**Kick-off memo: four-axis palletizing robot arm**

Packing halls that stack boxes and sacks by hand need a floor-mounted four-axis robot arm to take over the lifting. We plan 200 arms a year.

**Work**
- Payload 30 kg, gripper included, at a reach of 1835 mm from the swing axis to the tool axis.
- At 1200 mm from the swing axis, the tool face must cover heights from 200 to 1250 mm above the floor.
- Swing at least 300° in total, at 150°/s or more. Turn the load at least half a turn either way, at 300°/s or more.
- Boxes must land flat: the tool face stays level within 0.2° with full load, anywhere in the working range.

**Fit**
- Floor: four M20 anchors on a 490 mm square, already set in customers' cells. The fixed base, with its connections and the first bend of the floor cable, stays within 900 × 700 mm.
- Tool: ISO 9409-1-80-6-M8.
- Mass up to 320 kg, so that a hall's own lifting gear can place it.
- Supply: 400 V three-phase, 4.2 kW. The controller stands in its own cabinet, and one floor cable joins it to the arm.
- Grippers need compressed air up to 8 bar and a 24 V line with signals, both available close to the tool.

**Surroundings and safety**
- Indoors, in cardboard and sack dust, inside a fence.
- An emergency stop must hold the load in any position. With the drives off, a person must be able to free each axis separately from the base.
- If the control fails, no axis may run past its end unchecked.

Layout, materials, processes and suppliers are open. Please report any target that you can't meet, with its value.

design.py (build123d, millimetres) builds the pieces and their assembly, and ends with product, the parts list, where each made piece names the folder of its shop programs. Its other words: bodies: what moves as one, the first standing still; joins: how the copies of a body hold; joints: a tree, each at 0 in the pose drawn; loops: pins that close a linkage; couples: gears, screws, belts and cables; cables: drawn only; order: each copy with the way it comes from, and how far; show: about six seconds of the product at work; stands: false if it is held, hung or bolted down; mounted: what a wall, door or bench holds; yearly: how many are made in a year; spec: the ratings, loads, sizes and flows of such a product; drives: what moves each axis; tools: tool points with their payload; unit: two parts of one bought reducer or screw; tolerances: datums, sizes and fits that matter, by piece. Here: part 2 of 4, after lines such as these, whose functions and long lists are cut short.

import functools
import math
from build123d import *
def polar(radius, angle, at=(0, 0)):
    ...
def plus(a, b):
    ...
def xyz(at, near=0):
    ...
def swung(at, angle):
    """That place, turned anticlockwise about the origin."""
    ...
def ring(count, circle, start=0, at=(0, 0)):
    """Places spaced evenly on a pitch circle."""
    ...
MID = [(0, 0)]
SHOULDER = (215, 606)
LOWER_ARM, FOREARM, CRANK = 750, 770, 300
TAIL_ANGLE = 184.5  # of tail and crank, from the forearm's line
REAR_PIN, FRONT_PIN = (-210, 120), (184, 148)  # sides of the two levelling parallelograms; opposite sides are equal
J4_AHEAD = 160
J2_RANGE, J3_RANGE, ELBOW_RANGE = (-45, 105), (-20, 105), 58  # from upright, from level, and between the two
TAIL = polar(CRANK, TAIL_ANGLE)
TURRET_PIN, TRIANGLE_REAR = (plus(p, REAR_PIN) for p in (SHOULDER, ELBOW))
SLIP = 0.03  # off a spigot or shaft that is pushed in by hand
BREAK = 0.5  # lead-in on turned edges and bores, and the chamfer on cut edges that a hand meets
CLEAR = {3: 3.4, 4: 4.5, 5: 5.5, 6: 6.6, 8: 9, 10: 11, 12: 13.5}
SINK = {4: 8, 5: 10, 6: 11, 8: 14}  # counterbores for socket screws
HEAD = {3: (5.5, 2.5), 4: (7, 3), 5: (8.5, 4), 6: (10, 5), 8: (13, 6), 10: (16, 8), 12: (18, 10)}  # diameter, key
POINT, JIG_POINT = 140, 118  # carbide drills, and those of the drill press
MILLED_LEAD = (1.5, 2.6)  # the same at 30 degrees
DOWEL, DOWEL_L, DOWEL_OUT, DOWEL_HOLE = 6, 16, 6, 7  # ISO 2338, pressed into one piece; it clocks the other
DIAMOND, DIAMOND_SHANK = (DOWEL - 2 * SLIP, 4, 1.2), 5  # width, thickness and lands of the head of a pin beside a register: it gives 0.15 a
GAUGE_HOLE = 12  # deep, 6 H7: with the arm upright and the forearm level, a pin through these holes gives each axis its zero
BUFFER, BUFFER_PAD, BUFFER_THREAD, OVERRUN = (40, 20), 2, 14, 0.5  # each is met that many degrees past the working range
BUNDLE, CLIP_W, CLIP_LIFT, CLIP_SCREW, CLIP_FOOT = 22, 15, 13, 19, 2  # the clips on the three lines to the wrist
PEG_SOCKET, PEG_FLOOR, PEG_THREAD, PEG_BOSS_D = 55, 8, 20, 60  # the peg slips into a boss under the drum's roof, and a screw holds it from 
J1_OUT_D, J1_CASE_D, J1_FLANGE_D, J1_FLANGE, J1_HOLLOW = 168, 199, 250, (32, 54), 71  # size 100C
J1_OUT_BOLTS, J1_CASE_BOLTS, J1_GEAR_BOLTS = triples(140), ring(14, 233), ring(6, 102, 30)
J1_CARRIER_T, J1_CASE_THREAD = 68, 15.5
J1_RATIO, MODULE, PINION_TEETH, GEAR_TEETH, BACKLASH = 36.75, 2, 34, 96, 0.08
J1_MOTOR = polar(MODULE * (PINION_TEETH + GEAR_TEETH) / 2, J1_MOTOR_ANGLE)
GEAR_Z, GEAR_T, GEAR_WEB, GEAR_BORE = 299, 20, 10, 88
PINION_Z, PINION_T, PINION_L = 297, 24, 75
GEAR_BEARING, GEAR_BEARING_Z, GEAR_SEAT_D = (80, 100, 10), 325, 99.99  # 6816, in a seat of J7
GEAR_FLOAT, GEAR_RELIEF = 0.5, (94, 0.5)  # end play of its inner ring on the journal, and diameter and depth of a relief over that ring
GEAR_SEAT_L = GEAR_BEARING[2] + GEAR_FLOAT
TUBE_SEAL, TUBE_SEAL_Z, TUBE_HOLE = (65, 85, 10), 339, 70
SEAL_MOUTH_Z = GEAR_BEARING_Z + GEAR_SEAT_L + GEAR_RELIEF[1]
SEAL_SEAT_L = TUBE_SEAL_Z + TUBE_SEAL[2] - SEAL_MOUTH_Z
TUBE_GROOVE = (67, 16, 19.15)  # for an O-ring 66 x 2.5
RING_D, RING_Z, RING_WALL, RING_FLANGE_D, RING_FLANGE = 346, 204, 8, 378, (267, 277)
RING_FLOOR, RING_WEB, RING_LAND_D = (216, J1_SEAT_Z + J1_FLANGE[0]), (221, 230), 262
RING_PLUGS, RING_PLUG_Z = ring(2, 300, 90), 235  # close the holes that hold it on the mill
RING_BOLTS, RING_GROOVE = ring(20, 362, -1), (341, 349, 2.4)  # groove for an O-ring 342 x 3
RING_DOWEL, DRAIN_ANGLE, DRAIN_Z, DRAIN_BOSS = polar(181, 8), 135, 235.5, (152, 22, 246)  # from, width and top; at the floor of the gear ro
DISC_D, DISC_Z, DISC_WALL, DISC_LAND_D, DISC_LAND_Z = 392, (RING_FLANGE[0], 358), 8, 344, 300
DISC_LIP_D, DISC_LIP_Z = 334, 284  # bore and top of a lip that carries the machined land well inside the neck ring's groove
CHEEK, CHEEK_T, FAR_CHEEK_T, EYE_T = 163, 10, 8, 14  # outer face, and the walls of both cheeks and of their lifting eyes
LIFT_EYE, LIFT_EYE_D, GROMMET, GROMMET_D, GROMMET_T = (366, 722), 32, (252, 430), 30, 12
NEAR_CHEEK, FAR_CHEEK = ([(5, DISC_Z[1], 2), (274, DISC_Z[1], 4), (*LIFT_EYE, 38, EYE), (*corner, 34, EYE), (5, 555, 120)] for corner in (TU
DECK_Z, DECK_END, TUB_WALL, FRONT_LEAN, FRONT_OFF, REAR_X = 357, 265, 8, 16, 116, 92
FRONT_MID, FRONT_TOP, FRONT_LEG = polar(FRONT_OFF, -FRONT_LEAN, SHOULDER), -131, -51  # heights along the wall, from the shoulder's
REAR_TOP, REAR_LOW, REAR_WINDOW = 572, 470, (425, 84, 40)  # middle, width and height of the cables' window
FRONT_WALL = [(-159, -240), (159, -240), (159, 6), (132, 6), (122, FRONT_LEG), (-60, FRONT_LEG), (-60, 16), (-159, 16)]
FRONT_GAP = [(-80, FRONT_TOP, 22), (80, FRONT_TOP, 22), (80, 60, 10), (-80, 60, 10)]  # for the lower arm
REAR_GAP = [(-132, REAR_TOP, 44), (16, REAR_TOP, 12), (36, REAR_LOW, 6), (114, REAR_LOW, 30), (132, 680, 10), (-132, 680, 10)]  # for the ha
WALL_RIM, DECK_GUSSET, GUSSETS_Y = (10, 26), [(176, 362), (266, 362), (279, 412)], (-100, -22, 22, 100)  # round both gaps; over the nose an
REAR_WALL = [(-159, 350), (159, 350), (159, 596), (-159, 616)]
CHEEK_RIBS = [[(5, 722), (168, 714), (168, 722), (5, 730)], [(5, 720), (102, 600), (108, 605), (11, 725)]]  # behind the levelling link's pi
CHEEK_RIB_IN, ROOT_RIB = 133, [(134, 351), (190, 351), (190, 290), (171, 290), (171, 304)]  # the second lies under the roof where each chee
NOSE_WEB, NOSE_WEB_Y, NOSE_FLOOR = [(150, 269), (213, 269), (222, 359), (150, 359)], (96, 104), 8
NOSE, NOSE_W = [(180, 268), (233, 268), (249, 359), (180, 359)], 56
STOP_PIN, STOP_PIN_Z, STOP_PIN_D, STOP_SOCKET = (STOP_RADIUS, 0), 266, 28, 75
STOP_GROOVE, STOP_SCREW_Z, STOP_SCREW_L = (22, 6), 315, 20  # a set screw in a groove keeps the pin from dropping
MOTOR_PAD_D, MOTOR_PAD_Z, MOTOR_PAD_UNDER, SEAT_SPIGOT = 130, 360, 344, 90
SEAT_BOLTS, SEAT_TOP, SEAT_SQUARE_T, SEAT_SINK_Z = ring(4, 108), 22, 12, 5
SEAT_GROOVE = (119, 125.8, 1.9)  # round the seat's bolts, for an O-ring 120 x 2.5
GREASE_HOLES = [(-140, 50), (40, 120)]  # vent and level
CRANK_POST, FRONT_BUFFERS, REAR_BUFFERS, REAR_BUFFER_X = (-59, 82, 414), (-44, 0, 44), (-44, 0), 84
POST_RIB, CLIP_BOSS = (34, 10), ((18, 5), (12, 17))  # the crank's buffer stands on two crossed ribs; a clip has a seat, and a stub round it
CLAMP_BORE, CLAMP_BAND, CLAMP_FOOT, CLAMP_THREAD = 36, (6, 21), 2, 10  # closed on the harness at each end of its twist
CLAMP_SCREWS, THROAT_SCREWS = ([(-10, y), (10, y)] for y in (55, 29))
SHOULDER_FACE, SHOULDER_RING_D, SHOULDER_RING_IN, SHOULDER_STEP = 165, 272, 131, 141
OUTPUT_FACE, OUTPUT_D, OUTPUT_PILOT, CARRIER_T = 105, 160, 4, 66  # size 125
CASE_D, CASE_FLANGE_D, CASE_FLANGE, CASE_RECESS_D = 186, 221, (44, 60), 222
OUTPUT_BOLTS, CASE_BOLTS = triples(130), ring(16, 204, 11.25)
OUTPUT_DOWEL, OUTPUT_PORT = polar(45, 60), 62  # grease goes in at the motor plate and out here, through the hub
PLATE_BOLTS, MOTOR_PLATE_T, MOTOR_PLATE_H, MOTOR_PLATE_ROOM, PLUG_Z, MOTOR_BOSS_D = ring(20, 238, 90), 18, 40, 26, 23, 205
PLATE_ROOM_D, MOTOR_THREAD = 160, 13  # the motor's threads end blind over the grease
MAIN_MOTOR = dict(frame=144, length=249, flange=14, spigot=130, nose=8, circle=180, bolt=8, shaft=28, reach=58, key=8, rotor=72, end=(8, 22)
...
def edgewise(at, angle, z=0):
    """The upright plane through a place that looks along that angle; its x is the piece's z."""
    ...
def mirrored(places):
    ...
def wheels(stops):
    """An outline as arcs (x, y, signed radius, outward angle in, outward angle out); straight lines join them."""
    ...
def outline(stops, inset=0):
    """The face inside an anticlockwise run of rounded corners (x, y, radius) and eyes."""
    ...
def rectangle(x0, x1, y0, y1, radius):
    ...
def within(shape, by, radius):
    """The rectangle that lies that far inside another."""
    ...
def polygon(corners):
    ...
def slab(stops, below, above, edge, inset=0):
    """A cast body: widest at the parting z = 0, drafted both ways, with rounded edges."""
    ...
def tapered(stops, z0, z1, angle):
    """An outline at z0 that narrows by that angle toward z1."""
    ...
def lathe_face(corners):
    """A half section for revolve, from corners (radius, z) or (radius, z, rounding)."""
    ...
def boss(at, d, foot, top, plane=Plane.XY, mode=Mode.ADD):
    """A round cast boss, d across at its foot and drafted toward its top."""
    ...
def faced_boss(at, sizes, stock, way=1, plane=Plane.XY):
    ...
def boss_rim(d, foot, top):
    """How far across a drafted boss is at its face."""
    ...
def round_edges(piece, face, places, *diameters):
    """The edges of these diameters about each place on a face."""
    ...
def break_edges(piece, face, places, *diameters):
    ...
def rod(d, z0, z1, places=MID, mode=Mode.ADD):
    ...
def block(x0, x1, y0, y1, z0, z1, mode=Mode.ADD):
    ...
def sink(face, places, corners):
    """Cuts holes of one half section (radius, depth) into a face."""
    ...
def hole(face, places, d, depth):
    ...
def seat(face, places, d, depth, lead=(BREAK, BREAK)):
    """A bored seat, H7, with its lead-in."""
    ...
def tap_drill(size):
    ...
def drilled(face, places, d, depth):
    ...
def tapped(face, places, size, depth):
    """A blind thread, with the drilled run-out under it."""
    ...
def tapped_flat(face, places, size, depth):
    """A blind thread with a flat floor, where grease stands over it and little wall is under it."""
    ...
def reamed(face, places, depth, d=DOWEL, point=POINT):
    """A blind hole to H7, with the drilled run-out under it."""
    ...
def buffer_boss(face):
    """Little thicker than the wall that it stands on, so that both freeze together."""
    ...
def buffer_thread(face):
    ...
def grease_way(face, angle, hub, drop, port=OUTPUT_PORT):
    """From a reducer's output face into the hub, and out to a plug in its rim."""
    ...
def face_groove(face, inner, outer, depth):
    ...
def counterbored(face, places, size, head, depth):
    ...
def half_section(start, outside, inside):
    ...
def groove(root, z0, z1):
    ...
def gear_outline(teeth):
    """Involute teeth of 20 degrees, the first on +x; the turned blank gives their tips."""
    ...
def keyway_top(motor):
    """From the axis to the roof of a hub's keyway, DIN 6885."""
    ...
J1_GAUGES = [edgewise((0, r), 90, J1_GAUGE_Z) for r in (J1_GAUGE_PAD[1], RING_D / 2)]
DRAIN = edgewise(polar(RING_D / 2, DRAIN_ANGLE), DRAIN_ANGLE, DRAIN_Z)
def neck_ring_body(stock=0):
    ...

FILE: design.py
def make_neck_ring():
    """Turns with the turret, and carries the case of the J1 reducer."""
    with BuildPart() as neck:
        add(neck_ring_body())
        hole(level(RING_PLUG_Z), RING_PLUGS, 10, RING_PLUG_Z - RING_WEB[0])
        seat(level(RING_FLOOR[1]), MID, J1_CASE_D, RING_FLOOR[1] - RING_FLOOR[0], MILLED_LEAD)
        tapped_flat(level(RING_FLOOR[1]), J1_CASE_BOLTS, 10, J1_CASE_THREAD)
        hole(level(RING_FLANGE[1]), RING_BOLTS, CLEAR[8], RING_FLANGE[1] - RING_FLANGE[0])
        face_groove(level(RING_FLANGE[1]), *RING_GROOVE)
        hole(level(RING_FLANGE[1]), [RING_DOWEL], DIAMOND_SHANK, RING_FLANGE[1] - RING_FLANGE[0])
        hole(DRAIN, MID, 10, RING_D / 2 - DRAIN_BOSS[0] + 1)
        hole(J1_GAUGES[1], MID, DOWEL, RING_WALL + 4)
    return neck.part


FRONT_PLANE = facing(FRONT_MID, -FRONT_LEAN)
# the seats of the buffers for J3 up, J2 forward, J2 back and J3 down
TURRET_BUFFERS = [Plane(CRANK_POST), *(facing(polar(FRONT_TOP + BUFFER_PAD, 90 - FRONT_LEAN, FRONT_MID), 90 - FRONT_LEAN, -y) for y in FRONT_BUFFERS),
                  *(Plane((REAR_BUFFER_X, y, REAR_TOP + BUFFER_PAD)) for y in REAR_BUFFERS), facing(polar(FRONT_LEG + BUFFER_PAD, 90 - FRONT_LEAN, FRONT_MID), 90 - FRONT_LEAN, -CRANK_Y - 4)]
TURRET_CLIP = Plane((REAR_X, CLIP_LIFT - DISH_Z, REAR_LOW + 2), (0, 1, 0), (0, 0, 1))
J2_GAUGE, J2_GAUGE_L = facing(polar(WALL_RIM[1] / 2 + 1, -FRONT_LEAN, FRONT_MID), -FRONT_LEAN, HUB_MID), WALL_RIM[1] + 2
STOP_SCREW = facing((STOP_PIN[0] + STOP_GROOVE[0] / 2 + STOP_SCREW_L, STOP_SCREW_Z), 0)
J3_GAUGE, J3_GAUGE_L = Plane(xyz(polar(CRANK_GAUGE, TAIL_ANGLE, SHOULDER), -CHEEK), (1, 0, 0), (0, 1, 0)), 28


def cross_wall(plane, shape, gap):
    """A wall between the cheeks, with a rim round its gap."""
    with BuildPart(mode=Mode.PRIVATE) as wall:
        extrude(plane * outline(gap, -WALL_RIM[0]), WALL_RIM[1] / 2, both=True)
        extrude(plane * polygon(shape), WALL_RIM[1], both=True, mode=Mode.INTERSECT)
        extrude(plane * polygon(shape), TUB_WALL / 2, both=True)
        extrude(plane * outline(gap), WALL_RIM[1], both=True, mode=Mode.SUBTRACT)
        split(bisect_by=level(DECK_Z))
    add(wall.part)


@functools.cache
def turret_body(stock=0):
    """The disc is a cup over the J1 gears; the two cheeks on it carry the shoulder reducers."""
    disc, (low, top) = DISC_D / 2, DISC_Z
    with BuildPart() as body:
        revolve(lathe_face([(0, low), (disc, low, 5), (disc, top, 8), (0, top)]), Axis.Z)
        for way, wall, shape in ((1, CHEEK_T, NEAR_CHEEK), (-1, FAR_CHEEK_T, [(x, -z, *rest) for x, z, *rest in FAR_CHEEK[::-1]])):
            with Locations(flank(way * (CHEEK - wall), way)):
                add(slab(shape, 0, wall, 3))
            faced_boss(SHOULDER, SHOULDER_BOSS, stock, way, Plane.XZ)
            boss(SHOULDER, SHOULDER_RING_D - 16, way * (CHEEK - 1), way * SHOULDER_STEP, Plane.XZ)
            boss(SHOULDER, CASE_RECESS_D + 4, way * (CHEEK - 1), way * SHOULDER_RING_IN, Plane.XZ)
            boss(LIFT_EYE, 2 * LIFT_EYE_D, way * (CHEEK - 1), way * (CHEEK - EYE_T), Plane.XZ)
            boss(GROMMET, GROMMET_D + 12, way * (CHEEK - 1), way * (CHEEK - GROMMET_T), Plane.XZ)
            extrude(flank(way * NOSE_WEB_Y[0]) * polygon(NOSE_WEB), NOSE_WEB_Y[1] - NOSE_WEB_Y[0], dir=(0, -way, 0))
        for rib in CHEEK_RIBS:
            extrude(flank(CHEEK_RIB_IN) * polygon(rib), CHEEK - CHEEK_RIB_IN - 2, dir=(0, -1, 0))
        with BuildSketch(level(DECK_Z)):
            add(polygon([(REAR_X, 4 - CHEEK), (DECK_END, 4 - CHEEK), (DECK_END, CHEEK - 4), (REAR_X, CHEEK - 4)]))
            Circle(disc - 16, mode=Mode.SUBTRACT)
        extrude(amount=DISC_WALL)
        cross_wall(FRONT_PLANE, FRONT_WALL, FRONT_GAP)
        cross_wall(Plane.YZ.offset(REAR_X), REAR_WALL, REAR_GAP)
        for y in GUSSETS_Y:
            extrude(flank(y) * polygon(DECK_GUSSET), TUB_WALL / 2, both=True)
        with BuildSketch(Plane.YZ.offset(REAR_X)), Locations((0, REAR_WINDOW[0])):
            SlotOverall(*REAR_WINDOW[1:])
        extrude(amount=TUB_WALL, both=True, mode=Mode.SUBTRACT)
        extrude(Plane.XZ * outline([(x, z, 5) for x, z in NOSE]), NOSE_W / 2, both=True)
        block(NOSE_WEB[0][0], NOSE_WEB[1][0], -NOSE_WEB_Y[0], NOSE_WEB_Y[0], NOSE_WEB[0][1], NOSE_WEB[0][1] + NOSE_FLOOR)
        faced_boss(STOP_PIN, STOP_BOSS, stock)
        faced_boss(TURRET_PIN, TURRET_PIN_BOSS, stock, plane=Plane.XZ)
        boss(TURRET_PIN, PIN_BOSS_D - 22, CHEEK - 1, CHEEK_RIB_IN - 1, Plane.XZ)
        faced_boss(J1_MOTOR, MOTOR_PAD, stock)
        (length, width), foot = POST_RIB, top - DISC_WALL / 2
        with Locations((*CRANK_POST[:2], foot)), PolarLocations(0, 2, angular_range=180):
            add(slab(rectangle(-length / 2, length / 2, -width / 2, width / 2, 3), 0, CRANK_POST[2] - BUFFER_PAD - foot, 0))
        for face in TURRET_BUFFERS:
            buffer_boss(face)
        for d, depth in CLIP_BOSS:
            boss((CLIP_SCREW, 0), d, 0, -depth, TURRET_CLIP)
        boss((0, 0), 18, 0, -J2_GAUGE_L, J2_GAUGE)
        boss((0, 0), 18, -1, -J3_GAUGE_L, J3_GAUGE)
        add(turret_room(stock), mode=Mode.SUBTRACT)
    return body.part


def turret_room(stock):
    land, wall, (low, top) = DISC_LAND_D / 2, DISC_D / 2 - DISC_WALL, DISC_Z
    roof, lip = top - DISC_WALL, DISC_LIP_D / 2 - stock
    with BuildPart() as room:
        revolve(lathe_face([(0, low - 1), (lip, low - 1), (lip, DISC_LIP_Z - stock), (land, DISC_LIP_Z + (DISC_LAND_D - DISC_LIP_D) / 2),
                            (land, DISC_LAND_Z), (wall - 3, DISC_LAND_Z + 7), (wall, DISC_LAND_Z + 11), (wall, roof - 4), (wall - 4, roof),
                            (68, roof), (63.5, roof - 4), (60, GEAR_BEARING_Z), *([(59.6, GEAR_BEARING_Z - stock)] if stock else []), (0, GEAR_BEARING_Z - stock)]), Axis.Z)
        boss(J1_MOTOR, MOTOR_PAD_D + 12, top, MOTOR_PAD_UNDER, mode=Mode.SUBTRACT)
        for at in GREASE_HOLES:
            boss(at, 28, top, top - 16, mode=Mode.SUBTRACT)
        for angle in (-87, -75, 87):
            extrude(Plane.XZ.rotated((0, 0, angle)) * polygon(ROOT_RIB), 5, both=True, mode=Mode.SUBTRACT)
    return room.part


def make_turret():
    under, land = level(STOP_PIN_Z, -1), level(RING_FLANGE[1], -1)
    with BuildPart() as turret:
        add(turret_body())
        # underside: register for the neck ring, seats of the centre gear's bearing and the tube's seal; on the roof: seat of the motor
        hole(under, MID, RING_FLANGE_D, RING_FLANGE[1] - STOP_PIN_Z)
        seat(land, MID, DISC_LIP_D, DISC_LIP_Z - RING_FLANGE[1])
        tapped(land, mirrored(RING_BOLTS), 8, 17)
        seat(level(GEAR_BEARING_Z, -1), MID, GEAR_SEAT_D, GEAR_SEAT_L)
        hole(level(GEAR_BEARING_Z + GEAR_SEAT_L, -1), MID, *GEAR_RELIEF)
        seat(level(SEAL_MOUTH_Z, -1), MID, TUBE_SEAL[1], SEAL_SEAT_L)
        seat(level(DISC_Z[1]), MID, TUBE_HOLE, 12)
        reamed(land, mirrored([RING_DOWEL]), DOWEL_HOLE)
        seat(under, [STOP_PIN], STOP_PIN_D, STOP_SOCKET)
        hole(STOP_SCREW.offset(6), MID, 5, STOP_SCREW_L + 6)
        seat(level(MOTOR_PAD_Z), [J1_MOTOR], SEAT_SPIGOT, MOTOR_PAD_Z - MOTOR_PAD_UNDER)
        hole(level(MOTOR_PAD_Z), [plus(J1_MOTOR, p) for p in SEAT_BOLTS], 8, MOTOR_PAD_Z - MOTOR_PAD_UNDER)
        hole(level(DISC_Z[1]), GREASE_HOLES, 10, 16)
        tapped(level(DISC_Z[1]), CLAMP_SCREWS, 5, CLAMP_THREAD)
        tapped(TURRET_CLIP, [(CLIP_SCREW, 0)], 5, CLAMP_THREAD)
        for face in TURRET_BUFFERS:
            buffer_thread(face)
        hole(J2_GAUGE, MID, DOWEL, J2_GAUGE_L)
        hole(J3_GAUGE, MID, DOWEL, J3_GAUGE_L)
        # cheeks
        recess = OUTPUT_FACE + CASE_FLANGE[0]
        for way in (1, -1):
            face, floor, turn = flank(way * SHOULDER_FACE, way), flank(way * recess, way), (lambda places: places) if way > 0 else mirrored
            hole(face, turn([SHOULDER]), CASE_RECESS_D, SHOULDER_FACE - recess)
            seat(floor, turn([SHOULDER]), CASE_D, recess - SHOULDER_RING_IN)
            hole(floor, turn([plus(SHOULDER, p) for p in CASE_BOLTS]), 8, recess - SHOULDER_RING_IN)
            tapped(face, turn([plus(SHOULDER, p) for p in PLATE_BOLTS]), 8, 15)
            for at, d, wall in ((LIFT_EYE, LIFT_EYE_D, EYE_T), (GROMMET, GROMMET_D, GROMMET_T)):
                seat(flank(way * CHEEK, way), turn([at]), d, wall)
                break_edges(turret, flank(way * (CHEEK - wall)), [at], d)
            break_edges(turret, face, turn([SHOULDER]), boss_rim(*SHOULDER_BOSS), CASE_RECESS_D)
            break_edges(turret, flank(way * SHOULDER_RING_IN), [SHOULDER], CASE_D)
        pin_seat(flank(LOWER_SEAT), TURRET_PIN)
        break_edges(turret, flank(LOWER_SEAT), [TURRET_PIN], boss_rim(*TURRET_PIN_BOSS))
        break_edges(turret, level(MOTOR_PAD_Z), [J1_MOTOR], boss_rim(*MOTOR_PAD))
        break_edges(turret, level(DISC_Z[0]), MID, RING_FLANGE_D)
        break_edges(turret, under, [STOP_PIN], boss_rim(*STOP_BOSS))
    return turret.part


def pin_seat(face, at):
    """Takes a link pin's spigot and its screw."""
    seat(face, [at], LINK_BEARING[0], LINK_SPIGOT_L)
    tapped(face.offset(-LINK_SPIGOT_L), [at], 8, LINK_THREAD)


def fork_bores(at):
    """Both ears take seal, bearing, shim and cap; their bores are in line within 0.02."""
    for way in (1, -1):
        face, centre = level(way * EAR, way), (at[0], way * at[1])
        seat(face, [centre], PIVOT_BEARING[1], EAR - FORK + 1)
        tapped(face, [plus(centre, p) for p in PIVOT_SCREWS], 4, CAP_THREAD)


FOLDED, CRANK_EDGE = TAIL_ANGLE - 180 - ELBOW_RANGE - OVERRUN, wheels(CRANK_SHAPE)[0][4]
FOLD_SEAT = (swung((CRANK_SHAPE[0][2] + BUFFER[1], FOLD_AT), CRANK_EDGE + FOLDED), CRANK_EDGE + FOLDED + 180)
STRETCH_SEAT = (plus((0, LOWER_ARM), swung((HEEL[0], HEEL[1] - BUFFER[1]), ELBOW_RANGE + OVERRUN)), 90 + ELBOW_RANGE + OVERRUN)
ARM_BUFFERS = [edgewise(*FOLD_SEAT, -CRANK_Y - 3), edgewise(*STRETCH_SEAT)]
FOLD_LUG, FOLD_CUT = (-72, -117), 40  # root and top of the lug for the first, and the depth of its milled seat
# the tooth that lands on the turret's rear buffers
ARM_TOOTH = [(*swung((REAR_BUFFER_X - SHOULDER[0] + x, REAR_TOP + BUFFER_PAD + BUFFER[1] - SHOULDER[1] + z), J2_RANGE[0] - OVERRUN), 3) for x, z in ((-21, 0), (40, 0), (-12, 84), (-21, 84))]
ARM_GAUGE = edgewise(polar(ARM_HUB_D / 2, -FRONT_LEAN), -FRONT_LEAN, HUB_MID)
ARM_CLIP, THROAT = Plane((0, DISH_CLIP, DISH_Z), (1, 0, 0), (0, 0, -1)), Plane((THROAT_HOLE[0], LOWER_ARM - ARM_THROAT, 0), (-1, 0, 0), (0, 1, 0))
ARM_OUTLET = (level(OUTPUT_FACE), ARM_GREASE, ARM_HUB_D, OUTPUT_FACE - HUB_MID)
PAD_FACES = [edgewise((x, y), 0) for x, y, _ in ARM_PADS]


def behind(seat, corners):
    """An outline whose x runs out of a buffer's seat."""
    at, angle = seat
    return [(*plus(at, swung((x, y), angle)), radius) for x, y, radius in corners]


def dish(wall=0):
    """What the foot's far side lacks; a wall's thickness moves it inward."""
    (start, end), floor = DISH_RAMP, DISH_Z + wall
    with BuildPart(mode=Mode.PRIVATE) as cut:
        with BuildSketch(Plane.YZ):
            add(outline([(-130, floor, 2), (-130, -100, 2), (start + (end - start) * (floor + 100) / (DISH_Z + ARM_HALF) + 0.4 * wall, -100, 2), (start + 0.4 * wall, floor, 20 + wall)]))
        extrude(amount=130, both=True)
    return cut.part


@functools.cache
def lower_arm_skin(stock=0):
    with BuildPart() as skin:
        add(slab(ARM_SHAPE, ARM_HALF, ARM_HALF, ARM_EDGE))
        add(dish(), mode=Mode.SUBTRACT)
        add(slab(ARM_TOOTH, 22, 62, 3))
        with Locations((0, 0, FOLD_LUG[0])):
            add(slab(behind(FOLD_SEAT, [(3, -19, 3), (3, 19, 3), (-16, 19, 6), (-50, 5, 30), (-165, 4, 3), (-165, -4, 3), (-50, -5, 30), (-16, -19, 6)]), FOLD_LUG[0] - FOLD_LUG[1], 0, 3))
        faced_boss((0, 0), ARM_HUB, stock)
        for way in (1, -1):
            faced_boss((0, LOWER_ARM), ARM_EAR, stock, way)
        for x, y, length in ARM_PADS:
            add(slab(rectangle(x - 18, x, y - length / 2, y + length / 2, 4), 25, 25, 3))
    return skin.part

@functools.cache
def lower_arm_room(reach=2):
    """The hollow, with its windows and the gap of the fork; these stand out of the skin by reach."""
    throat, inside, out, thick = LOWER_ARM - ARM_THROAT, ARM_HALF - ARM_WALL, ARM_HALF + reach, ARM_HALF - FOOT_WALL - 1
    with BuildPart() as room:
        add(slab(ARM_SHAPE, inside, inside, ARM_EDGE - ARM_WALL, ARM_WALL))
        add(dish(FOOT_WALL), mode=Mode.SUBTRACT)
        for way in (1, -1):
            extrude(Plane.YZ * polygon([(-110, way * thick), (FOOT_TOP[0], way * thick), (FOOT_TOP[1], way * (inside + 1)), (-110, way * (inside + 1))]), 130, both=True, mode=Mode.SUBTRACT)
        with BuildSketch(Plane.XZ.offset(-BULKHEAD[1])):
            Rectangle(260, 2 * ARM_HALF)
            with Locations(BULKHEAD_HOLE[:2]):
                SlotOverall(*BULKHEAD_HOLE[2:], mode=Mode.SUBTRACT)
        extrude(amount=BULKHEAD[1] - BULKHEAD[0], mode=Mode.SUBTRACT)
        extrude(polygon(STOP_PAD), ARM_HALF, both=True, mode=Mode.SUBTRACT)
        with BuildSketch(level(DISH_Z + FOOT_WALL + 4)), Locations((0, ARM_INLET[0])):
            SlotOverall(*ARM_INLET[1:], rotation=90)
        extrude(amount=-out - DISH_Z - FOOT_WALL - 4)
        with BuildSketch(Plane.YZ):
            add(outline([(throat - 60, -80, 2), (LOWER_ARM + 70, -80, 2), (LOWER_ARM + 70, 80, 2), (throat - 60, 80, 2), (throat - 9, 40, 12), (throat - 9, -40, 12)]))
        extrude(amount=120, both=True, mode=Mode.SUBTRACT)
        with BuildSketch(Plane.YZ):
            add(outline(rectangle(throat, LOWER_ARM + 62 + reach, -FORK, FORK, 14)))
        extrude(amount=72 + reach, both=True)
        with BuildSketch(THROAT.offset(5)):
            RectangleRounded(*THROAT_HOLE[1:], 14)
        extrude(amount=-25)
        with BuildSketch(Plane.YZ.offset(-20)):
            add(outline(rectangle(throat - ARM_NOTCH, throat + 30, 3 - FORK, FORK - 3, 14)))
        extrude(amount=-48 - reach)
        extrude(outline(behind(STRETCH_SEAT, [(0, -24, 2), (0, 24, 2), (-22, 14, 4), (-22, -24, 4)])), ARM_HALF, both=True, mode=Mode.SUBTRACT)
        extrude(outline(ARM_WINDOW), out, both=True)
    return room.part


def output_face(face, thread):
    """A register, a diamond pin's hole and nine blind threads for the output of a shoulder reducer."""
    seat(face, MID, OUTPUT_D, OUTPUT_PILOT)
    tapped_flat(face.offset(-OUTPUT_PILOT), OUTPUT_BOLTS, 12, thread)
    reamed(face.offset(-OUTPUT_PILOT), [OUTPUT_DOWEL], DOWEL_L - DOWEL_OUT, DIAMOND_SHANK)


def make_lower_arm():
    with BuildPart() as arm:
        add(lower_arm_skin())
        add(lower_arm_room(), mode=Mode.SUBTRACT)
        output_face(level(OUTPUT_FACE + OUTPUT_PILOT), ARM_THREAD)
        grease_way(*ARM_OUTLET)
        reamed(ARM_GAUGE, MID, GAUGE_HOLE, point=JIG_POINT)
        fork_bores((0, LOWER_ARM))
        extrude(Pos(0, 0, FOLD_LUG[1]) * outline(behind(FOLD_SEAT, rectangle(0, 12, -30, 30, 1))), FOLD_CUT, dir=(0, 0, 1), mode=Mode.SUBTRACT)
        for face in ARM_BUFFERS:
            buffer_thread(face)
        hole(ARM_CLIP, [(CLIP_SCREW, 0)], 5, FOOT_WALL)
        hole(THROAT, THROAT_SCREWS, 5, 12)
        for face in PAD_FACES:
            hole(face, PAD_THREADS, 6, PAD_WALL)
        break_edges(arm, level(OUTPUT_FACE + OUTPUT_PILOT), MID, boss_rim(*ARM_HUB))
        for way in (1, -1):
            break_edges(arm, level(way * EAR), [(0, LOWER_ARM)], boss_rim(*ARM_EAR))
            break_edges(arm, level(way * FORK), [(0, LOWER_ARM)], PIVOT_BEARING[1])
    return arm.part


@functools.cache
def forearm_skin(stock=0):
    with BuildPart() as skin:
        add(slab(FORE_SHAPE, FORE_HALF, FORE_HALF, FORE_EDGE))
        add(slab(TAIL_SHAPE, TAIL_HALF, TAIL_HALF, 4))
        fillet(skin.edges(Select.NEW), TAIL_ROOT)
        for way in (1, -1):
            for at in ((0, 0), (FOREARM, 0)):
                faced_boss(at, FORE_LUG, stock, way)
        for sizes in TAIL_BOSSES:
            faced_boss(TAIL, sizes, stock)
    return skin.part


def tail_rib():
    with BuildPart(mode=Mode.PRIVATE) as rib:
        extrude(Plane.XZ * outline([(x, -z, r) for x, z, r in TAIL_RIB_HALF] + TAIL_RIB_HALF[::-1]), 200, both=True)
        extrude(outline(TAIL_RIB), FORE_HALF, both=True, mode=Mode.INTERSECT)
    return rib.part


@functools.cache
def forearm_room(reach=2):
    inside = FORE_HALF - FORE_WALL
    with BuildPart() as room:
        add(slab(FORE_SHAPE, inside, inside, FORE_EDGE - FORE_WALL, FORE_WALL))
        with BuildSketch(), Locations(*FORE_WINDOWS):
            SlotOverall(*FORE_WINDOW[:2], rotation=FORE_WINDOW[2])
        extrude(amount=FORE_HALF + reach, both=True)
        # the harness comes in under the elbow and leaves over the wrist shaft
        with BuildSketch(Plane.XZ.offset(-40)), Locations((sum(ELBOW_GAP) / 2, 0)):
            RectangleRounded(ELBOW_GAP[1] - ELBOW_GAP[0], CABLE_GAP - 8, 18)
        extrude(amount=100 + reach)
        with BuildSketch(Plane.XZ.offset(13)), Locations(((WRIST_GAP + FOREARM + 65) / 2, 0)):
            RectangleRounded(FOREARM + 65 - WRIST_GAP, CABLE_GAP, 18)
        extrude(amount=-78 - reach)
        extrude(polygon(HEEL_PAD), FORE_HALF, both=True, mode=Mode.SUBTRACT)
        add(tail_rib(), mode=Mode.SUBTRACT)
        for at, flare in (((0, 0), 44), ((FOREARM, 0), 34)):
            tube = LUG_TUBE_D / 2
            with Locations(at):
                add(revolve(lathe_face([(0, -FORE_HALF), (flare, -FORE_HALF), (flare, -36), (tube, -26, 8), (tube, 26, 8), (flare, 36), (flare, FORE_HALF), (0, FORE_HALF)]), Axis.Z, mode=Mode.PRIVATE), mode=Mode.SUBTRACT)
    return room.part


FORE_CLIP_TURN = FORE_WINDOW[2] + 90
FORE_CLIP_SCREWS = [polar(CLIP_SCREW, FORE_CLIP_TURN, at) for at in FORE_CLIPS]


def make_forearm():
    with BuildPart() as arm:
        add(forearm_skin())
        add(forearm_room(), mode=Mode.SUBTRACT)
        for way in (1, -1):
            seat(level(way * LUG, way), [(0, 0), (FOREARM, 0)], PIVOT_BEARING[0], LUG)
            break_edges(arm, level(way * LUG), [(0, 0), (FOREARM, 0)], boss_rim(*FORE_LUG))
        seat(level(-TAIL_FACE, -1), mirrored([TAIL]), ROD_SEAT_D, ROD_SEAT_L)
        hole(level(FORE_WALL - FORE_HALF), FORE_CLIP_SCREWS, CLEAR[5], FORE_WALL)
        for sizes in TAIL_BOSSES:
            break_edges(arm, level(sizes[2]), [TAIL], boss_rim(*sizes), ROD_SEAT_D)
    return arm.part


CRANK_HUB_Z, CRANK_SEAT_Z = CRANK_Y - OUTPUT_FACE - OUTPUT_PILOT, CRANK_Y - ROD_Y - ROD_FACE - GAP
CRANK_OUTLET = (level(CRANK_HUB_Z + OUTPUT_PILOT, -1), CRANK_GREASE, 2 * CRANK_SHAPE[0][2], -CRANK_HUB_Z - OUTPUT_PILOT)
# the horn that lands on the buffer of the turret's front leg
CRANK_HORN = [(*swung((FRONT_OFF + x, FRONT_LEG + BUFFER_PAD + BUFFER[1] + y), J3_RANGE[1] + OVERRUN + 180 - TAIL_ANGLE - FRONT_LEAN), 4) for x, y in ((-46, 0), (20, 0), (20, 20), (-46, 64))]


def crank_body(stock=0):
    with BuildPart() as body:
        add(slab(CRANK_SHAPE, CRANK_HALF, CRANK_HALF, 4))
        add(slab(CRANK_HORN, CRANK_HALF - 1, CRANK_HALF - 1, 3))
        boss((0, 0), CRANK_HUB_D - 4, 0, CRANK_HUB_Z - stock)
        boss((0, 0), CRANK_HUB_D - 18, 0, CRANK_HALF + CRANK_PAD)
        boss((-CRANK, 0), CRANK_BOSS_D, 0, CRANK_SEAT_Z + stock)
        with Locations(Location((0, 0, CRANK_HALF + CRANK_PAD + 1), (180, 0, 0))):
            Cone(50, 38, 15, align=(Align.CENTER, Align.CENTER, Align.MIN), mode=Mode.SUBTRACT)
    return body.part


def make_crank():
    with BuildPart() as crank:
        add(crank_body())
        output_face(level(CRANK_HUB_Z, -1), CRANK_THREAD)
        grease_way(*CRANK_OUTLET)
        reamed(level(-CRANK_HALF, -1), [(-CRANK_GAUGE, 0)], GAUGE_HOLE)
        seat(level(CRANK_SEAT_Z), [(-CRANK, 0)], ROD_SEAT_D, ROD_SEAT_L)
        hole(level(-CRANK_HALF, -1), [(-CRANK, 0)], END_PLATE_D + 2, CRANK_HALF + CRANK_SEAT_Z - ROD_SEAT_L)
    return crank.part


def recess(stops, half, web):
    """The pocket in both faces of an I-section."""
    for way in (1, -1):
        with BuildPart(mode=Mode.PRIVATE) as pocket:
            add(tapered(stops, way * (half + 0.5), way * web, 5))
            fillet(pocket.faces().filter_by(Plane.XY).sort_by(Axis.Z)[0 if way > 0 else -1].edges(), 3)
        add(pocket.part, mode=Mode.SUBTRACT)


def eye_bore(piece, face, at, sizes, bearing, screws):
    """Two ball bearings go in against a lip; a cap closes the eye."""
    through = 2 * bearing[2] + 2 * LIP
    seat(face, [at], bearing[1], through - LIP)
    hole(face, [at], lip_bore(bearing), through)
    tapped(face, [plus(at, p) for p in screws], 4, CAP_THREAD)
    break_edges(piece, face, [at], boss_rim(*sizes))
    break_edges(piece, face.offset(-through), [at], lip_bore(bearing))


def rod_body(stock=0):
    with BuildPart() as body:
        add(slab(ROD_SHAPE, ROD_HALF, ROD_HALF, 4))
        for y, way in ((0, 1), (LOWER_ARM, -1)):
            faced_boss((0, y), ROD_EYE, stock, way)
            boss((0, y), ROD_EYE_D, 0, -way * ROD_FACE)
        recess(ROD_POCKET, ROD_HALF, ROD_WEB)
    return body.part


def make_push_rod():
    with BuildPart() as push_rod:
        add(rod_body())
        eye_bore(push_rod, level(ROD_FACE), (0, 0), ROD_EYE, ROD_BEARING, ROD_SCREWS)
        eye_bore(push_rod, level(-ROD_FACE, -1), (0, -LOWER_ARM), ROD_EYE, ROD_BEARING, ROD_SCREWS)
        for y, way in ((0, -1), (LOWER_ARM, 1)):
            break_edges(push_rod, level(way * ROD_FACE), [(0, y)], boss_rim(*ROD_EYE))
    return push_rod.part


def triangle_body(stock=0):
    half, inner = TRIANGLE_HALF, TRIANGLE_HUB[0] - TRIANGLE_Y
    inset, thickness, depth = TRIANGLE_RIB
    with BuildPart() as body:
        add(slab(TRIANGLE_SHAPE, depth, 0, 2, inset))
        with Locations((0, 0, -depth)):
            add(slab(TRIANGLE_SHAPE, 0, depth, 0, inset + thickness), mode=Mode.SUBTRACT)
        add(slab(TRIANGLE_SHAPE, half, half, 3))
        fillet(body.edges(Select.NEW), 3)
        for way in (1, -1):
            add(tapered(TRIANGLE_WINDOW, way * half, 0, 2), mode=Mode.SUBTRACT)
        add(slab(TRIANGLE_WEB, half, half, 0))
        faced_boss((0, 0), TRIANGLE_BOSS, stock)
        boss((0, 0), TRIANGLE_HUB_D, 0, -TRIANGLE_FLANGE)
        boss((0, 0), TRIANGLE_NECK_D, 0, inner)
        faced_boss(REAR_PIN, REAR_POST, stock)
        boss(REAR_PIN, TRIANGLE_POST_D, 0, -depth - 1)
        boss(FRONT_PIN, FRONT_BOSS[0], 0, FRONT_BOSS[1] - TRIANGLE_Y)
        boss(FRONT_PIN, FRONT_BOSS[0], 0, -half - 1)
        faced_boss(FRONT_PIN, FRONT_POST, stock)
        boss(FRONT_PIN, FRONT_DIMPLE[0], FRONT_BOSS[1] - TRIANGLE_Y, FRONT_BOSS[1] - TRIANGLE_Y - FRONT_DIMPLE[1], mode=Mode.SUBTRACT)
    return body.part


TRIANGLE_BORE = 2 * TRIANGLE_BEARING[2] + SPACER_L + PIVOT_SPIGOT


def make_triangle():
    face = level(TRIANGLE_HUB[1] - TRIANGLE_Y)
    with BuildPart() as triangle:
        add(triangle_body())
        seat(face, MID, TRIANGLE_BEARING[1], TRIANGLE_BORE)
        hole(face, MID, TRIANGLE_LIP_D, TRIANGLE_HUB[1] - TRIANGLE_HUB[0])
        tapped(face, TRIANGLE_SCREWS, 4, CAP_THREAD)
        pin_seat(level(LOWER_SEAT - TRIANGLE_Y), REAR_PIN)
        pin_seat(level(UPPER_SEAT - TRIANGLE_Y, -1), mirrored([FRONT_PIN])[0])
        for at, sizes in (((0, 0), TRIANGLE_BOSS), (REAR_PIN, REAR_POST), (FRONT_PIN, FRONT_POST)):
            break_edges(triangle, level(sizes[2]), [at], boss_rim(*sizes))
        break_edges(triangle, level(TRIANGLE_HUB[0] - TRIANGLE_Y), MID, TRIANGLE_LIP_D)
    return triangle.part


def collar_half(half):
    return half["half"] + LINK_FACE - LINK_HALF


def link_eye(half):
    return half["eye"], 0, LINK_FACE


def half_link_body(half, way, stock=0):
    """way: the side of the cap."""
    end, bow, wide, collar = half["length"], half["bow"], half["half"], collar_half(half)
    with BuildPart() as body:
        if wide > LINK_HALF:
            add(slab(half["shape"], wide + 1, wide + 1, 0))
            flank_line = [(-LINK_SWELL[0], LINK_HALF, 1), (LINK_SWELL[0], LINK_HALF, 100), (LINK_SWELL[1], wide, 300), (end, wide, 1)]
            extrude(Plane.XZ * outline([(x, -z, r) for x, z, r in flank_line] + flank_line[::-1]), COLLAR, both=True, mode=Mode.INTERSECT)
            fillet(body.edges(Select.NEW), 3)
        else:
            add(slab(half["shape"], wide, wide, 3))
        faced_boss((0, 0), link_eye(half), stock, way)
        faced_boss((0, 0), link_eye(half), 0, -way)
        fillet(round_edges(body, level(-way * LINK_FACE), MID, boss_rim(*link_eye(half))), EYE_ROUND)
        add(slab(rectangle(end - COLLAR_T - 4, end + 4, bow - COLLAR / 2, bow + COLLAR / 2, 3), collar, collar, 2))
        recess(half["pocket"], wide, half["web"])
    return body.part


def collar_face(half):
    return Plane((half["length"], half["bow"], 0), (0, 1, 0), (1, 0, 0))


COLLAR_BOLTS = [(-COLLAR_BOLT, 0), (COLLAR_BOLT, 0)]


def half_link(half, way):
    with BuildPart() as link:
        add(half_link_body(half, way))
        split(bisect_by=collar_face(half), keep=Keep.BOTTOM)
        chamfer(link.faces().sort_by(Axis.X)[-1].edges(), BREAK)
        eye_bore(link, level(way * LINK_FACE, way), (0, 0), link_eye(half), LINK_BEARING, half["screws"])
        hole(collar_face(half), COLLAR_BOLTS, CLEAR[6], COLLAR_T + 5)
        reamed(collar_face(half), COLLAR_DOWELS, DOWEL_L / 2 + 1)
        # milled seats for the bolts' heads and nuts
        for side in (1, -1):
            x, y = half["length"] - COLLAR_T, half["bow"] + side * COLLAR_SEAT
            extrude(outline(rectangle(x - 12, x, *sorted((y, y + side * 30)), 5)), collar_half(half) + 1, both=True, mode=Mode.SUBTRACT)
            with BuildSketch(), Locations((x, half["bow"] + side * (COLLAR / 2 + BREAK))):
                RegularPolygon(2.5 * BREAK, 4)  # breaks the seat's outer edge
            extrude(amount=collar_half(half), both=True, mode=Mode.SUBTRACT)
    return link.part


def make_lower_link_foot():
    return half_link(LOWER_HALF, 1)


def make_lower_link_head():
    """The mirror image of the foot."""
    return half_link(LOWER_HALF, -1)


def make_upper_link_half():
    return half_link(UPPER_HALF, 1)


WRIST_UNDER = Plane((J4_AHEAD, WRIST_BOTTOM, 0), (1, 0, 0), (0, -1, 0))
WRIST_TOP = Plane((J4_AHEAD, WRIST_PAD_Y, 0), (1, 0, 0), (0, 1, 0))
SHELF = Plane((WRIST_CLIP[0], WRIST_SHELF[3], WRIST_CLIP[1]), (1, 0, 0), (0, 1, 0)).rotated((0, WRIST_CLIP_TURN - 90, 0))


@functools.cache
def wrist_skin(stock=0):
    with BuildPart() as skin:
        add(slab(WRIST_NEAR, 0, WRIST_HALF, 4))
        add(slab(WRIST_FAR, WRIST_HALF, 0, 4))
        for way in (1, -1):
            boss((0, 0), PIVOT_BOSS_D - 2, way * (WRIST_HALF - 6), way * (EAR + stock))
        boss(FRONT_PIN, PIN_BOSS_D, WRIST_HALF - 1, HORN_SEAT + stock)
    return skin.part


@functools.cache
def wrist_room(stock=0):
    inside = WRIST_HALF - WRIST_WALL
    with BuildPart() as room:
        extrude(outline(WRIST_ROOM), inside, both=True)
        fillet([e for f in room.faces().filter_by(Plane.XY) for e in f.edges()], 3)
        for way in (1, -1):
            boss((0, 0), PIVOT_BOSS_D - 3, way * inside, way * FORK, mode=Mode.SUBTRACT)
            for at in EAR_LOBES:
                boss(at, EAR_LOBE_D, way * WRIST_HALF, way * FORK, mode=Mode.SUBTRACT)
        extrude(outline(rectangle(*EAR_TIE, 3)), WRIST_HALF, both=True, mode=Mode.SUBTRACT)
        boss(FRONT_PIN, 40, inside, HORN_SEAT - 34, mode=Mode.SUBTRACT)
        with Locations((0, 0, WRIST_HALF)):
            add(slab(HORN_RIB, HORN_T, 0, 3), mode=Mode.SUBTRACT)
        with BuildSketch(Plane.YZ.offset(WRIST_WALL_X)), Locations((WRIST_WALL_Y + HORN_BLEND, WRIST_HALF - HORN_T - HORN_BLEND)):
            Rectangle(2 * HORN_BLEND, 2 * HORN_BLEND, align=(Align.MAX, Align.MIN))
            Circle(HORN_BLEND, mode=Mode.SUBTRACT)
        extrude(amount=2 * HORN_BLEND, mode=Mode.SUBTRACT)
        block(*WRIST_SHELF, -WRIST_HALF, Mode.SUBTRACT)
        extrude(WRIST_TOP.offset(stock) * outline(rectangle(-WRIST_PAD / 2, WRIST_PAD / 2, -WRIST_PAD / 2, WRIST_PAD / 2, 6)), 10, dir=(0, -1, 0), mode=Mode.SUBTRACT)
    return room.part


def make_wrist_housing():
    with BuildPart() as wrist:
        add(wrist_skin())
        add(wrist_room(), mode=Mode.SUBTRACT)
        split(bisect_by=WRIST_UNDER, keep=Keep.BOTTOM)
        fork_bores((0, 0))
        pin_seat(level(HORN_SEAT), FRONT_PIN)
        seat(WRIST_UNDER, MID, *J4_PILOT)
        tapped(WRIST_UNDER, J4_CASE_BOLTS, 5, 11)
        seat(WRIST_TOP, MID, WRIST_MOTOR["spigot"], WRIST_PAD_Y - WRIST_BOTTOM)
        hole(WRIST_TOP, J4_MOTOR_BOLTS, 6, WRIST_PAD_Y - WRIST_BOTTOM - J4_PILOT[1])
        face_groove(WRIST_UNDER, *J4_CASE_GROOVE)
        face_groove(WRIST_TOP, *J4_MOTOR_GROOVE)
        reamed(WRIST_UNDER, [J4_GAUGE], GAUGE_HOLE)
        hole(SHELF, [(CLIP_SCREW, 0)], 5, WRIST_SHELF[3] - WRIST_SHELF[2])
        hole(level(WRIST_WALL - WRIST_HALF), TOOL_OUTLETS, PANEL_HOLE, WRIST_WALL)
    return wrist.part


# ================================================================ turned and milled pieces
def turned(steps):
    with BuildPart() as piece:
        revolve(half_section(*steps), Axis.Z)
    return piece.part


def make_stop_peg():
    with BuildPart() as peg:
        revolve(half_section(*STOP_PEG_STEPS), Axis.Z)
        tapped(level(-PEG_SOCKET, -1), MID, 8, PEG_THREAD)
    return peg.part


PIN_GROOVE = (STOP_GROOVE[0], *(STOP_PIN_Z - STOP_SCREW_Z + way * STOP_GROOVE[1] / 2 for way in (-1, 1)))


def make_stop_pin():
    with BuildPart() as pin:
        revolve(half_section(*STOP_PIN_STEPS), Axis.Z)
        groove(*PIN_GROOVE)
    return pin.part


def make_cable_tube():
    with BuildPart() as tube:
        revolve(half_section(*TUBE_STEPS), Axis.Z)
        groove(*TUBE_GROOVE)
    return tube.part


def make_j1_pinion():
    with BuildPart() as pinion:
        revolve(half_section(*PINION_STEPS), Axis.Z)
        extrude(gear_outline(PINION_TEETH), PINION_L, mode=Mode.INTERSECT)
        block(0, keyway_top(MAIN_MOTOR), -MAIN_MOTOR["key"] / 2, MAIN_MOTOR["key"] / 2, 0, PINION_L, Mode.SUBTRACT)
    return pinion.part


def make_centre_gear():
    with BuildPart() as gear:
        revolve(half_section(*GEAR_STEPS), Axis.Z)
        extrude(gear_outline(GEAR_TEETH), GEAR_T, mode=Mode.INTERSECT)
        hole(level(GEAR_WEB), J1_GEAR_BOLTS, CLEAR[6], GEAR_WEB)
    return gear.part


SEAT_ROUND, SEAT_CORNER, SEAT_PILOT_L, SEAT_BORE = 142, 12, 6, 76


def make_motor_seat():
    """Centres the J1 motor on the turret."""
    half = MAIN_MOTOR["frame"] / 2
    with BuildPart() as plate:
        extrude(level(SEAT_TOP) * outline(rectangle(-half, half, -half, half, SEAT_CORNER)), SEAT_SQUARE_T, dir=(0, 0, -1))
        rod(SEAT_ROUND, 0, SEAT_TOP - SEAT_SQUARE_T)
        rod(SEAT_SPIGOT - SLIP, -SEAT_PILOT_L, 0)
        hole(level(SEAT_TOP), MID, *MOTOR_GROOVE)
        seat(level(SEAT_TOP - MOTOR_GROOVE[1]), MID, MAIN_MOTOR["spigot"], MOTOR_RECESS - MOTOR_GROOVE[1])
        face_groove(level(0, -1), *SEAT_GROOVE)
        hole(level(SEAT_TOP), MID, SEAT_BORE, SEAT_TOP + SEAT_PILOT_L)
        counterbored(level(SEAT_TOP), SEAT_BOLTS, 8, SEAT_TOP - SEAT_SINK_Z, SEAT_TOP)
        hole(level(SEAT_TOP), MOTOR_BOLTS, 8, SEAT_SQUARE_T)
    return plate.part


PLUG_FACES = [Plane((x, y, PLUG_Z), (0, 0, 1), (x, y, 0)) for x, y in ring(2, MOTOR_BOSS_D, 99)]  # grease in and out, between two bolts
PLUG_THREAD, PLUG_WAY = 10, (MOTOR_BOSS_D - PLATE_ROOM_D) / 2 + 2


def make_motor_plate():
    with BuildPart() as plate:
        revolve(half_section(*MOTOR_PLATE_STEPS), Axis.Z)
        hole(level(MOTOR_PLATE_T), PLATE_BOLTS, CLEAR[8], MOTOR_PLATE_T)
        tapped(level(MOTOR_PLATE_H), MOTOR_BOLTS, 8, MOTOR_THREAD)
        for face in PLUG_FACES:
            hole(face, MID, 6, PLUG_THREAD)
            drilled(face, MID, tap_drill(6), PLUG_WAY)
    return plate.part


def shaft(end):
    with BuildPart() as piece:
        revolve(half_section(*shaft_steps(end)), Axis.Z)
        groove(*shaft_relief(end))
        drilled(level(shaft_steps(end)[0], -1), WRENCH_HOLES, *WRENCH_HOLE)
    return piece.part


def make_elbow_shaft():
    return shaft(ELBOW_END)


def make_wrist_shaft():
    return shaft(PIVOT_END)


def make_seal_ring():
    return turned(SEAL_RING_STEPS)


def make_shaft_sleeve():
    return turned(SLEEVE_STEPS)

def make_bearing_spacer():
    return turned(SPACER_STEPS)


def make_inner_spacer():
    return turned(INNER_SPACER_STEPS)


def make_pivot_cap():
    with BuildPart() as cap:
        revolve(half_section(*PIVOT_CAP_STEPS), Axis.Z)
        hole(level(PIVOT_CAP_T), PIVOT_SCREWS, CLEAR[4], PIVOT_CAP_T)
    return cap.part


def flat_cap(steps, screws):
    top = steps[1][-1][1]
    with BuildPart() as cap:
        revolve(half_section(*steps), Axis.Z)
        counterbored(level(top), screws, 4, CAP_SINK, top)
    return cap.part


def make_bearing_retainer():
    return flat_cap(RETAINER_STEPS, PIVOT_SCREWS)


def make_triangle_cap():
    return flat_cap(TRIANGLE_CAP_STEPS, TRIANGLE_SCREWS)


def make_lower_link_cap():
    return flat_cap(LOWER_CAP_STEPS, LOWER_HALF["screws"])


def make_upper_link_cap():
    return flat_cap(UPPER_CAP_STEPS, UPPER_HALF["screws"])


def make_rod_cap():
    return flat_cap(ROD_CAP_STEPS, ROD_SCREWS)


def make_end_plate():
    return flat_cap(END_PLATE_STEPS, END_SCREWS)


def make_link_pin():
    return turned(LINK_PIN_STEPS)


END_THREAD = 14


def make_rod_pin():
    with BuildPart() as pin:
        revolve(half_section(*ROD_PIN_STEPS), Axis.Z)
        tapped(level(ROD_PIN_L), MID, 8, ROD_PIN_THREAD)
        tapped(level(ROD_PIN_STEPS[0], -1), END_SCREWS, 4, END_THREAD)
    return pin.part


def end_washer(steps, size=8):
    with BuildPart() as washer:
        revolve(half_section(*steps), Axis.Z)
        sink(level(steps[1][0][1]), MID, [(COUNTERSINK[size] / 2, 0), (0, COUNTERSINK[size] / 2)])
    return washer.part


def make_link_washer():
    return end_washer(LINK_WASHER_STEPS)


def make_end_washer():
    return end_washer(END_WASHER_STEPS)


def make_pinion_washer():
    return end_washer(PINION_WASHER_STEPS)


def make_generator_washer():
    return end_washer(GENERATOR_WASHER_STEPS, 6)


def make_tool_flange():
    """ISO 9409-1-80-6-M8: six threads, a pin hole of 8 H7, a register of 50 H7 and a rim of 100 h8."""
    face, back = level(FLANGE_T), level(0, -1)
    with BuildPart() as flange:
        revolve(half_section(*FLANGE_STEPS), Axis.Z)
        # the screws' counterbores are open through the rim
        seat(face, J4_OUT_BOLTS, SINK[6], FLANGE_SINK)
        hole(level(FLANGE_T - FLANGE_SINK), J4_OUT_BOLTS, CLEAR[6], FLANGE_T - FLANGE_SINK)
        tapped(face, TOOL_BOLTS, 8, TOOL_DEPTH)
        reamed(face, TOOL_PIN, *TOOL_PIN_HOLE)
        reamed(back, mirrored([J4_DOWEL]), DOWEL_HOLE)
        break_edges(flange, face, TOOL_BOLTS + TOOL_PIN, 8, TOOL_PIN_HOLE[1])
        break_edges(flange, back, mirrored([*J4_OUT_BOLTS, J4_DOWEL]), CLEAR[6], DOWEL)
    return flange.part


# ================================================================ connector box
BOX_BACK = Plane((BOX_D, 0, 0), (0, 0, -1), (1, 0, 0))
LID_SHAPE = rectangle(BOX_GAP, BOX_D, -BOX_H / 2, BOX_H / 2, 2 * SHEET)
FRAME_SHAPE, FRAME_TONGUE = within(LID_SHAPE, SHEET + FRAME_PLAY, SHEET), BOX_H / 2 - BOX_LIP - FRAME_PLAY
FRAME_OPENING = rectangle(BOX_MID - FRAME_WINDOW[0] / 2, BOX_MID + FRAME_WINDOW[0] / 2, -FRAME_WINDOW[1] / 2, FRAME_WINDOW[1] / 2, FRAME_WINDOW[2])
GASKET_SHAPE = rectangle(-BOX_L / 2, BOX_L / 2, 1 - BOX_H / 2, BOX_H / 2 - 1, 2 * SHEET)
GASKET_OPENING = within(GASKET_SHAPE, TUNNEL_GASKET[1], SHEET)


def make_connector_box():
    """A channel that is open toward the tunnel; its lips and the two frames give the gasket there a closed land."""
    half, t = BOX_H / 2, SHEET
    with BuildPart() as box:
        with BuildSketch():
            add(outline(LID_SHAPE))
            add(outline(LID_SHAPE, t), mode=Mode.SUBTRACT)
            Rectangle(BOX_D, 2 * (half - BOX_LIP), mode=Mode.SUBTRACT)
        extrude(amount=BOX_L / 2, both=True)
        hole(BOX_BACK, BOX_POSTS, CLEAR[5], t)
        hole(BOX_BACK, [INLET], INLET_D, t)
        hole(BOX_BACK, INLET_SCREWS, CLEAR[4], t)
        hole(BOX_BACK, [BOX_EARTH], 5, t)
        hole(BOX_BACK, [*BUTTONS, AIR_INLET], PANEL_HOLE, t)
    return box.part


def frame_plate(thickness, hole_d):
    """Fills an end of the channel, with a tongue between its lips."""
    with BuildPart() as plate:
        with BuildSketch():
            add(outline(FRAME_SHAPE))
            with Locations((BOX_GAP, 0)):
                Rectangle(BOX_MID, 2 * FRAME_TONGUE, align=(Align.MIN, Align.CENTER))
            add(outline(FRAME_OPENING), mode=Mode.SUBTRACT)
        extrude(amount=thickness)
        hole(level(thickness), LID_SCREWS, hole_d, thickness)
    return plate.part


def make_box_frame():
    """Welded all round from inside"""
    return frame_plate(FRAME_T, 4)


def make_lid_gasket():
    return frame_plate(LID_GASKET, CLEAR[4])


def make_tunnel_gasket():
    with BuildPart() as gasket:
        with BuildSketch():
            add(outline(GASKET_SHAPE))
            add(outline(GASKET_OPENING), mode=Mode.SUBTRACT)
        extrude(amount=TUNNEL_GASKET[0])
    return gasket.part


STANDOFF_D = 4.2
BOARD_POSTS = [(BOX_MID + y, x) for x, y in BOARD_HOLES]


def make_box_lid():
    with BuildPart() as lid:
        extrude(outline(LID_SHAPE), SHEET, dir=(0, 0, 1))
        hole(level(SHEET), LID_SCREWS, CLEAR[4], SHEET)
    return lid.part


def make_service_lid():
    """Comes off with the battery board on it"""
    with BuildPart() as lid:
        add(make_box_lid())
        hole(level(SHEET), BOARD_POSTS, STANDOFF_D, SHEET)
    return lid.part


def make_battery_board():
    """Encoder cell, and the circuit of the brake release buttons"""
    with BuildPart() as board:
        with BuildSketch():
            Rectangle(*BOARD)
            with Locations(*BOARD_HOLES):
                Circle(1.6, mode=Mode.SUBTRACT)
            with Locations(*CELL_PEGS):
                Circle(1.3, mode=Mode.SUBTRACT)
        extrude(amount=BOARD_T)
    return board.part


# ================================================================ bought pieces
def hexagon(key, z0, z1, mode=Mode.ADD):
    extrude(level(z0) * polygon(ring(6, key / math.cos(math.radians(30)))), z1 - z0, dir=(0, 0, 1), mode=mode)


def hexagon_socket(key, top, depth):
    hexagon(key, top - depth, top, Mode.SUBTRACT)


@functools.cache
def socket_screw(size, length):
    d, key = HEAD[size]
    with BuildPart() as screw:
        revolve(lathe_face([(0, -length), (size / 2 - 0.5, -length), (size / 2, 0.5 - length), (size / 2, 0), (d / 2, 0), (d / 2, 0.9 * size), (d / 2 - 0.1 * size, size), (0, size)]), Axis.Z)
        hexagon_socket(key, size, 0.55 * size)
    return screw.part


@functools.cache
def sunk_screw(length, size=8):
    r, head = size / 2, COUNTERSINK[size] / 2
    with BuildPart() as screw:
        revolve(lathe_face([(0, -length), (0.8 * r, -length), (r, 0.2 * r - length), (r, r - head), (head, 0), (0, 0)]), Axis.Z)
        hexagon_socket({6: 4, 8: 5}[size], 0, 0.44 * size)
    return screw.part


@functools.cache
def button_screw(size, length):
    with BuildPart() as screw:
        revolve(lathe_face([(0, -length), (size / 2, -length), (size / 2, 0), (0.95 * size, 0), (0.86 * size, 0.22 * size), (0.42 * size, 0.55 * size), (0, 0.55 * size)]), Axis.Z)
        hexagon_socket({3: 2, 4: 2.5, 5: 3}[size], 0.55 * size, 0.35 * size)
    return screw.part


def set_screw(size, length):
    with BuildPart() as screw:
        rod(size, -length, 0)
        hexagon_socket(size / 2, 0, size / 2)
    return screw.part


def make_collar_nut():
    with BuildPart() as nut:
        hexagon(10, 0, 5.2)
        rod(6, 0, 5.2, mode=Mode.SUBTRACT)
    return nut.part


def make_earth_nut():
    with BuildPart() as nut:
        hexagon(8, 0, 4.7)
        rod(5, 0, 4.7, mode=Mode.SUBTRACT)
    return nut.part


def make_earth_stud():
    with BuildPart() as stud:
        revolve(lathe_face([(0, 0), (2.5, 0), (2.5, 9.4), (1.9, 10), (0, 10)]), Axis.Z)
    return stud.part


def make_earth_lug():
    """A ring terminal, whose barrel points along +x."""
    with BuildPart() as lug:
        rod(10, 0, LUG_T)
        block(0, LUG_L, -2.5, 2.5, 0, LUG_T)
        with Locations(Location((LUG_L - 4, 0, 3), (0, 90, 0))):
            Cylinder(2.8, 8)
        rod(5.3, 0, LUG_T, mode=Mode.SUBTRACT)
    return lug.part


def band_clamp(bore, screws):
    """A rubber-lined worm band on an angle foot; z = 0 is the foot's underside."""
    band, (x, y) = bore / 2, screws[1]
    with BuildPart() as clamp:
        rod(bore + 5, *CLAMP_BAND)
        block(-9, 9, band, band + 11, *CLAMP_BAND)
        block(-9, 9, band + 9, band + 11, 0, CLAMP_BAND[1])
        block(-x - 7, x + 7, band + 9, y + 7, 0, CLAMP_FOOT)
        rod(bore, *CLAMP_BAND, mode=Mode.SUBTRACT)
        hole(level(CLAMP_FOOT), screws, CLEAR[5], CLAMP_FOOT)
    return clamp.part


def cable_clip(nut=False):
    """A rubber-lined P-clip; z = 0 is its foot's underside, and the lines run along y."""
    with BuildPart() as clip:
        with BuildSketch(Plane.XZ):
            with Locations((0, CLIP_LIFT)):
                Circle(CLIP_LIFT)
            Rectangle(CLIP_SCREW + 6, CLIP_FOOT, align=(Align.MIN, Align.MIN))
            with Locations((0, CLIP_LIFT)):
                Circle(BUNDLE / 2, mode=Mode.SUBTRACT)
        extrude(amount=CLIP_W / 2, both=True)
        if nut:
            rod(9, CLIP_FOOT, CLIP_FOOT + 4, [(CLIP_SCREW, 0)])
        hole(level(CLIP_FOOT + 4), [(CLIP_SCREW, 0)], 5 if nut else CLEAR[5], CLIP_FOOT + 4)
    return clip.part


PANEL_STEM, ELBOW_H, ELBOW_NOSE, BUTTON_L = 20, 22, 26, 28


def panel_elbow(line):
    """Stands inside a wall on z = 0, with its threaded stem through it; its line comes in along +x."""
    with BuildPart() as elbow:
        hexagon(19, 0, ELBOW_H)
        rod(PANEL_D, -PANEL_STEM, 0)
        with Locations(Location((-ELBOW_NOSE / 2, 0, ELBOW_H / 2), (0, 90, 0))):
            Cylinder(line / 2 + 3.5, ELBOW_NOSE)
        rod(line + 2, -PANEL_STEM, -5, mode=Mode.SUBTRACT)
    return elbow.part


def make_release_button():
    """z = 0 lies on the panel; the button is sunk in its guard."""
    with BuildPart() as button:
        revolve(lathe_face([(0, -BUTTON_L), (7, -BUTTON_L), (7, -14), (PANEL_D / 2, -14), (PANEL_D / 2, 0), (11, 0), (11, 8), (9, 8), (9, 3), (7, 3), (7, 5), (0, 5)]), Axis.Z)
    return button.part


def make_release_sign():
    """z = 0 is its glued back."""
    length, width, thickness = SIGN
    with BuildPart() as sign:
        extrude(outline(rectangle(-length / 2, length / 2, -width / 2, width / 2, 3)), thickness, dir=(0, 0, 1))
    return sign.part


def make_panel_nut():
    with BuildPart() as nut:
        hexagon(24, 0, 8)
        rod(PANEL_D, 0, 8, mode=Mode.SUBTRACT)
    return nut.part


def make_dowel():
    with BuildPart() as dowel:
        revolve(half_section(0, [(DOWEL, DOWEL_L)], []), Axis.Z)
    return dowel.part


def make_diamond_pin():
    """Its round shank is pressed in to the shoulder at z = 0; x points away from the register's axis."""
    d, thickness, land = DIAMOND
    edge = math.sqrt(d ** 2 - land ** 2) / 2
    with BuildPart() as pin:
        revolve(half_section(DOWEL_OUT - DOWEL_L + 1, [(DIAMOND_SHANK + SEAT_FIT, 0), (d, DOWEL_OUT)], []), Axis.Z)
        for side in (1, -1):
            relief = [(land / 2, -edge), (land / 2, -d), (d, -d), (d, d), (land / 2, d), (land / 2, edge), (thickness / 2, 0)]
            extrude(polygon([(side * x, y) for x, y in relief]), DOWEL_OUT, dir=(0, 0, 1), mode=Mode.SUBTRACT)
    return pin.part
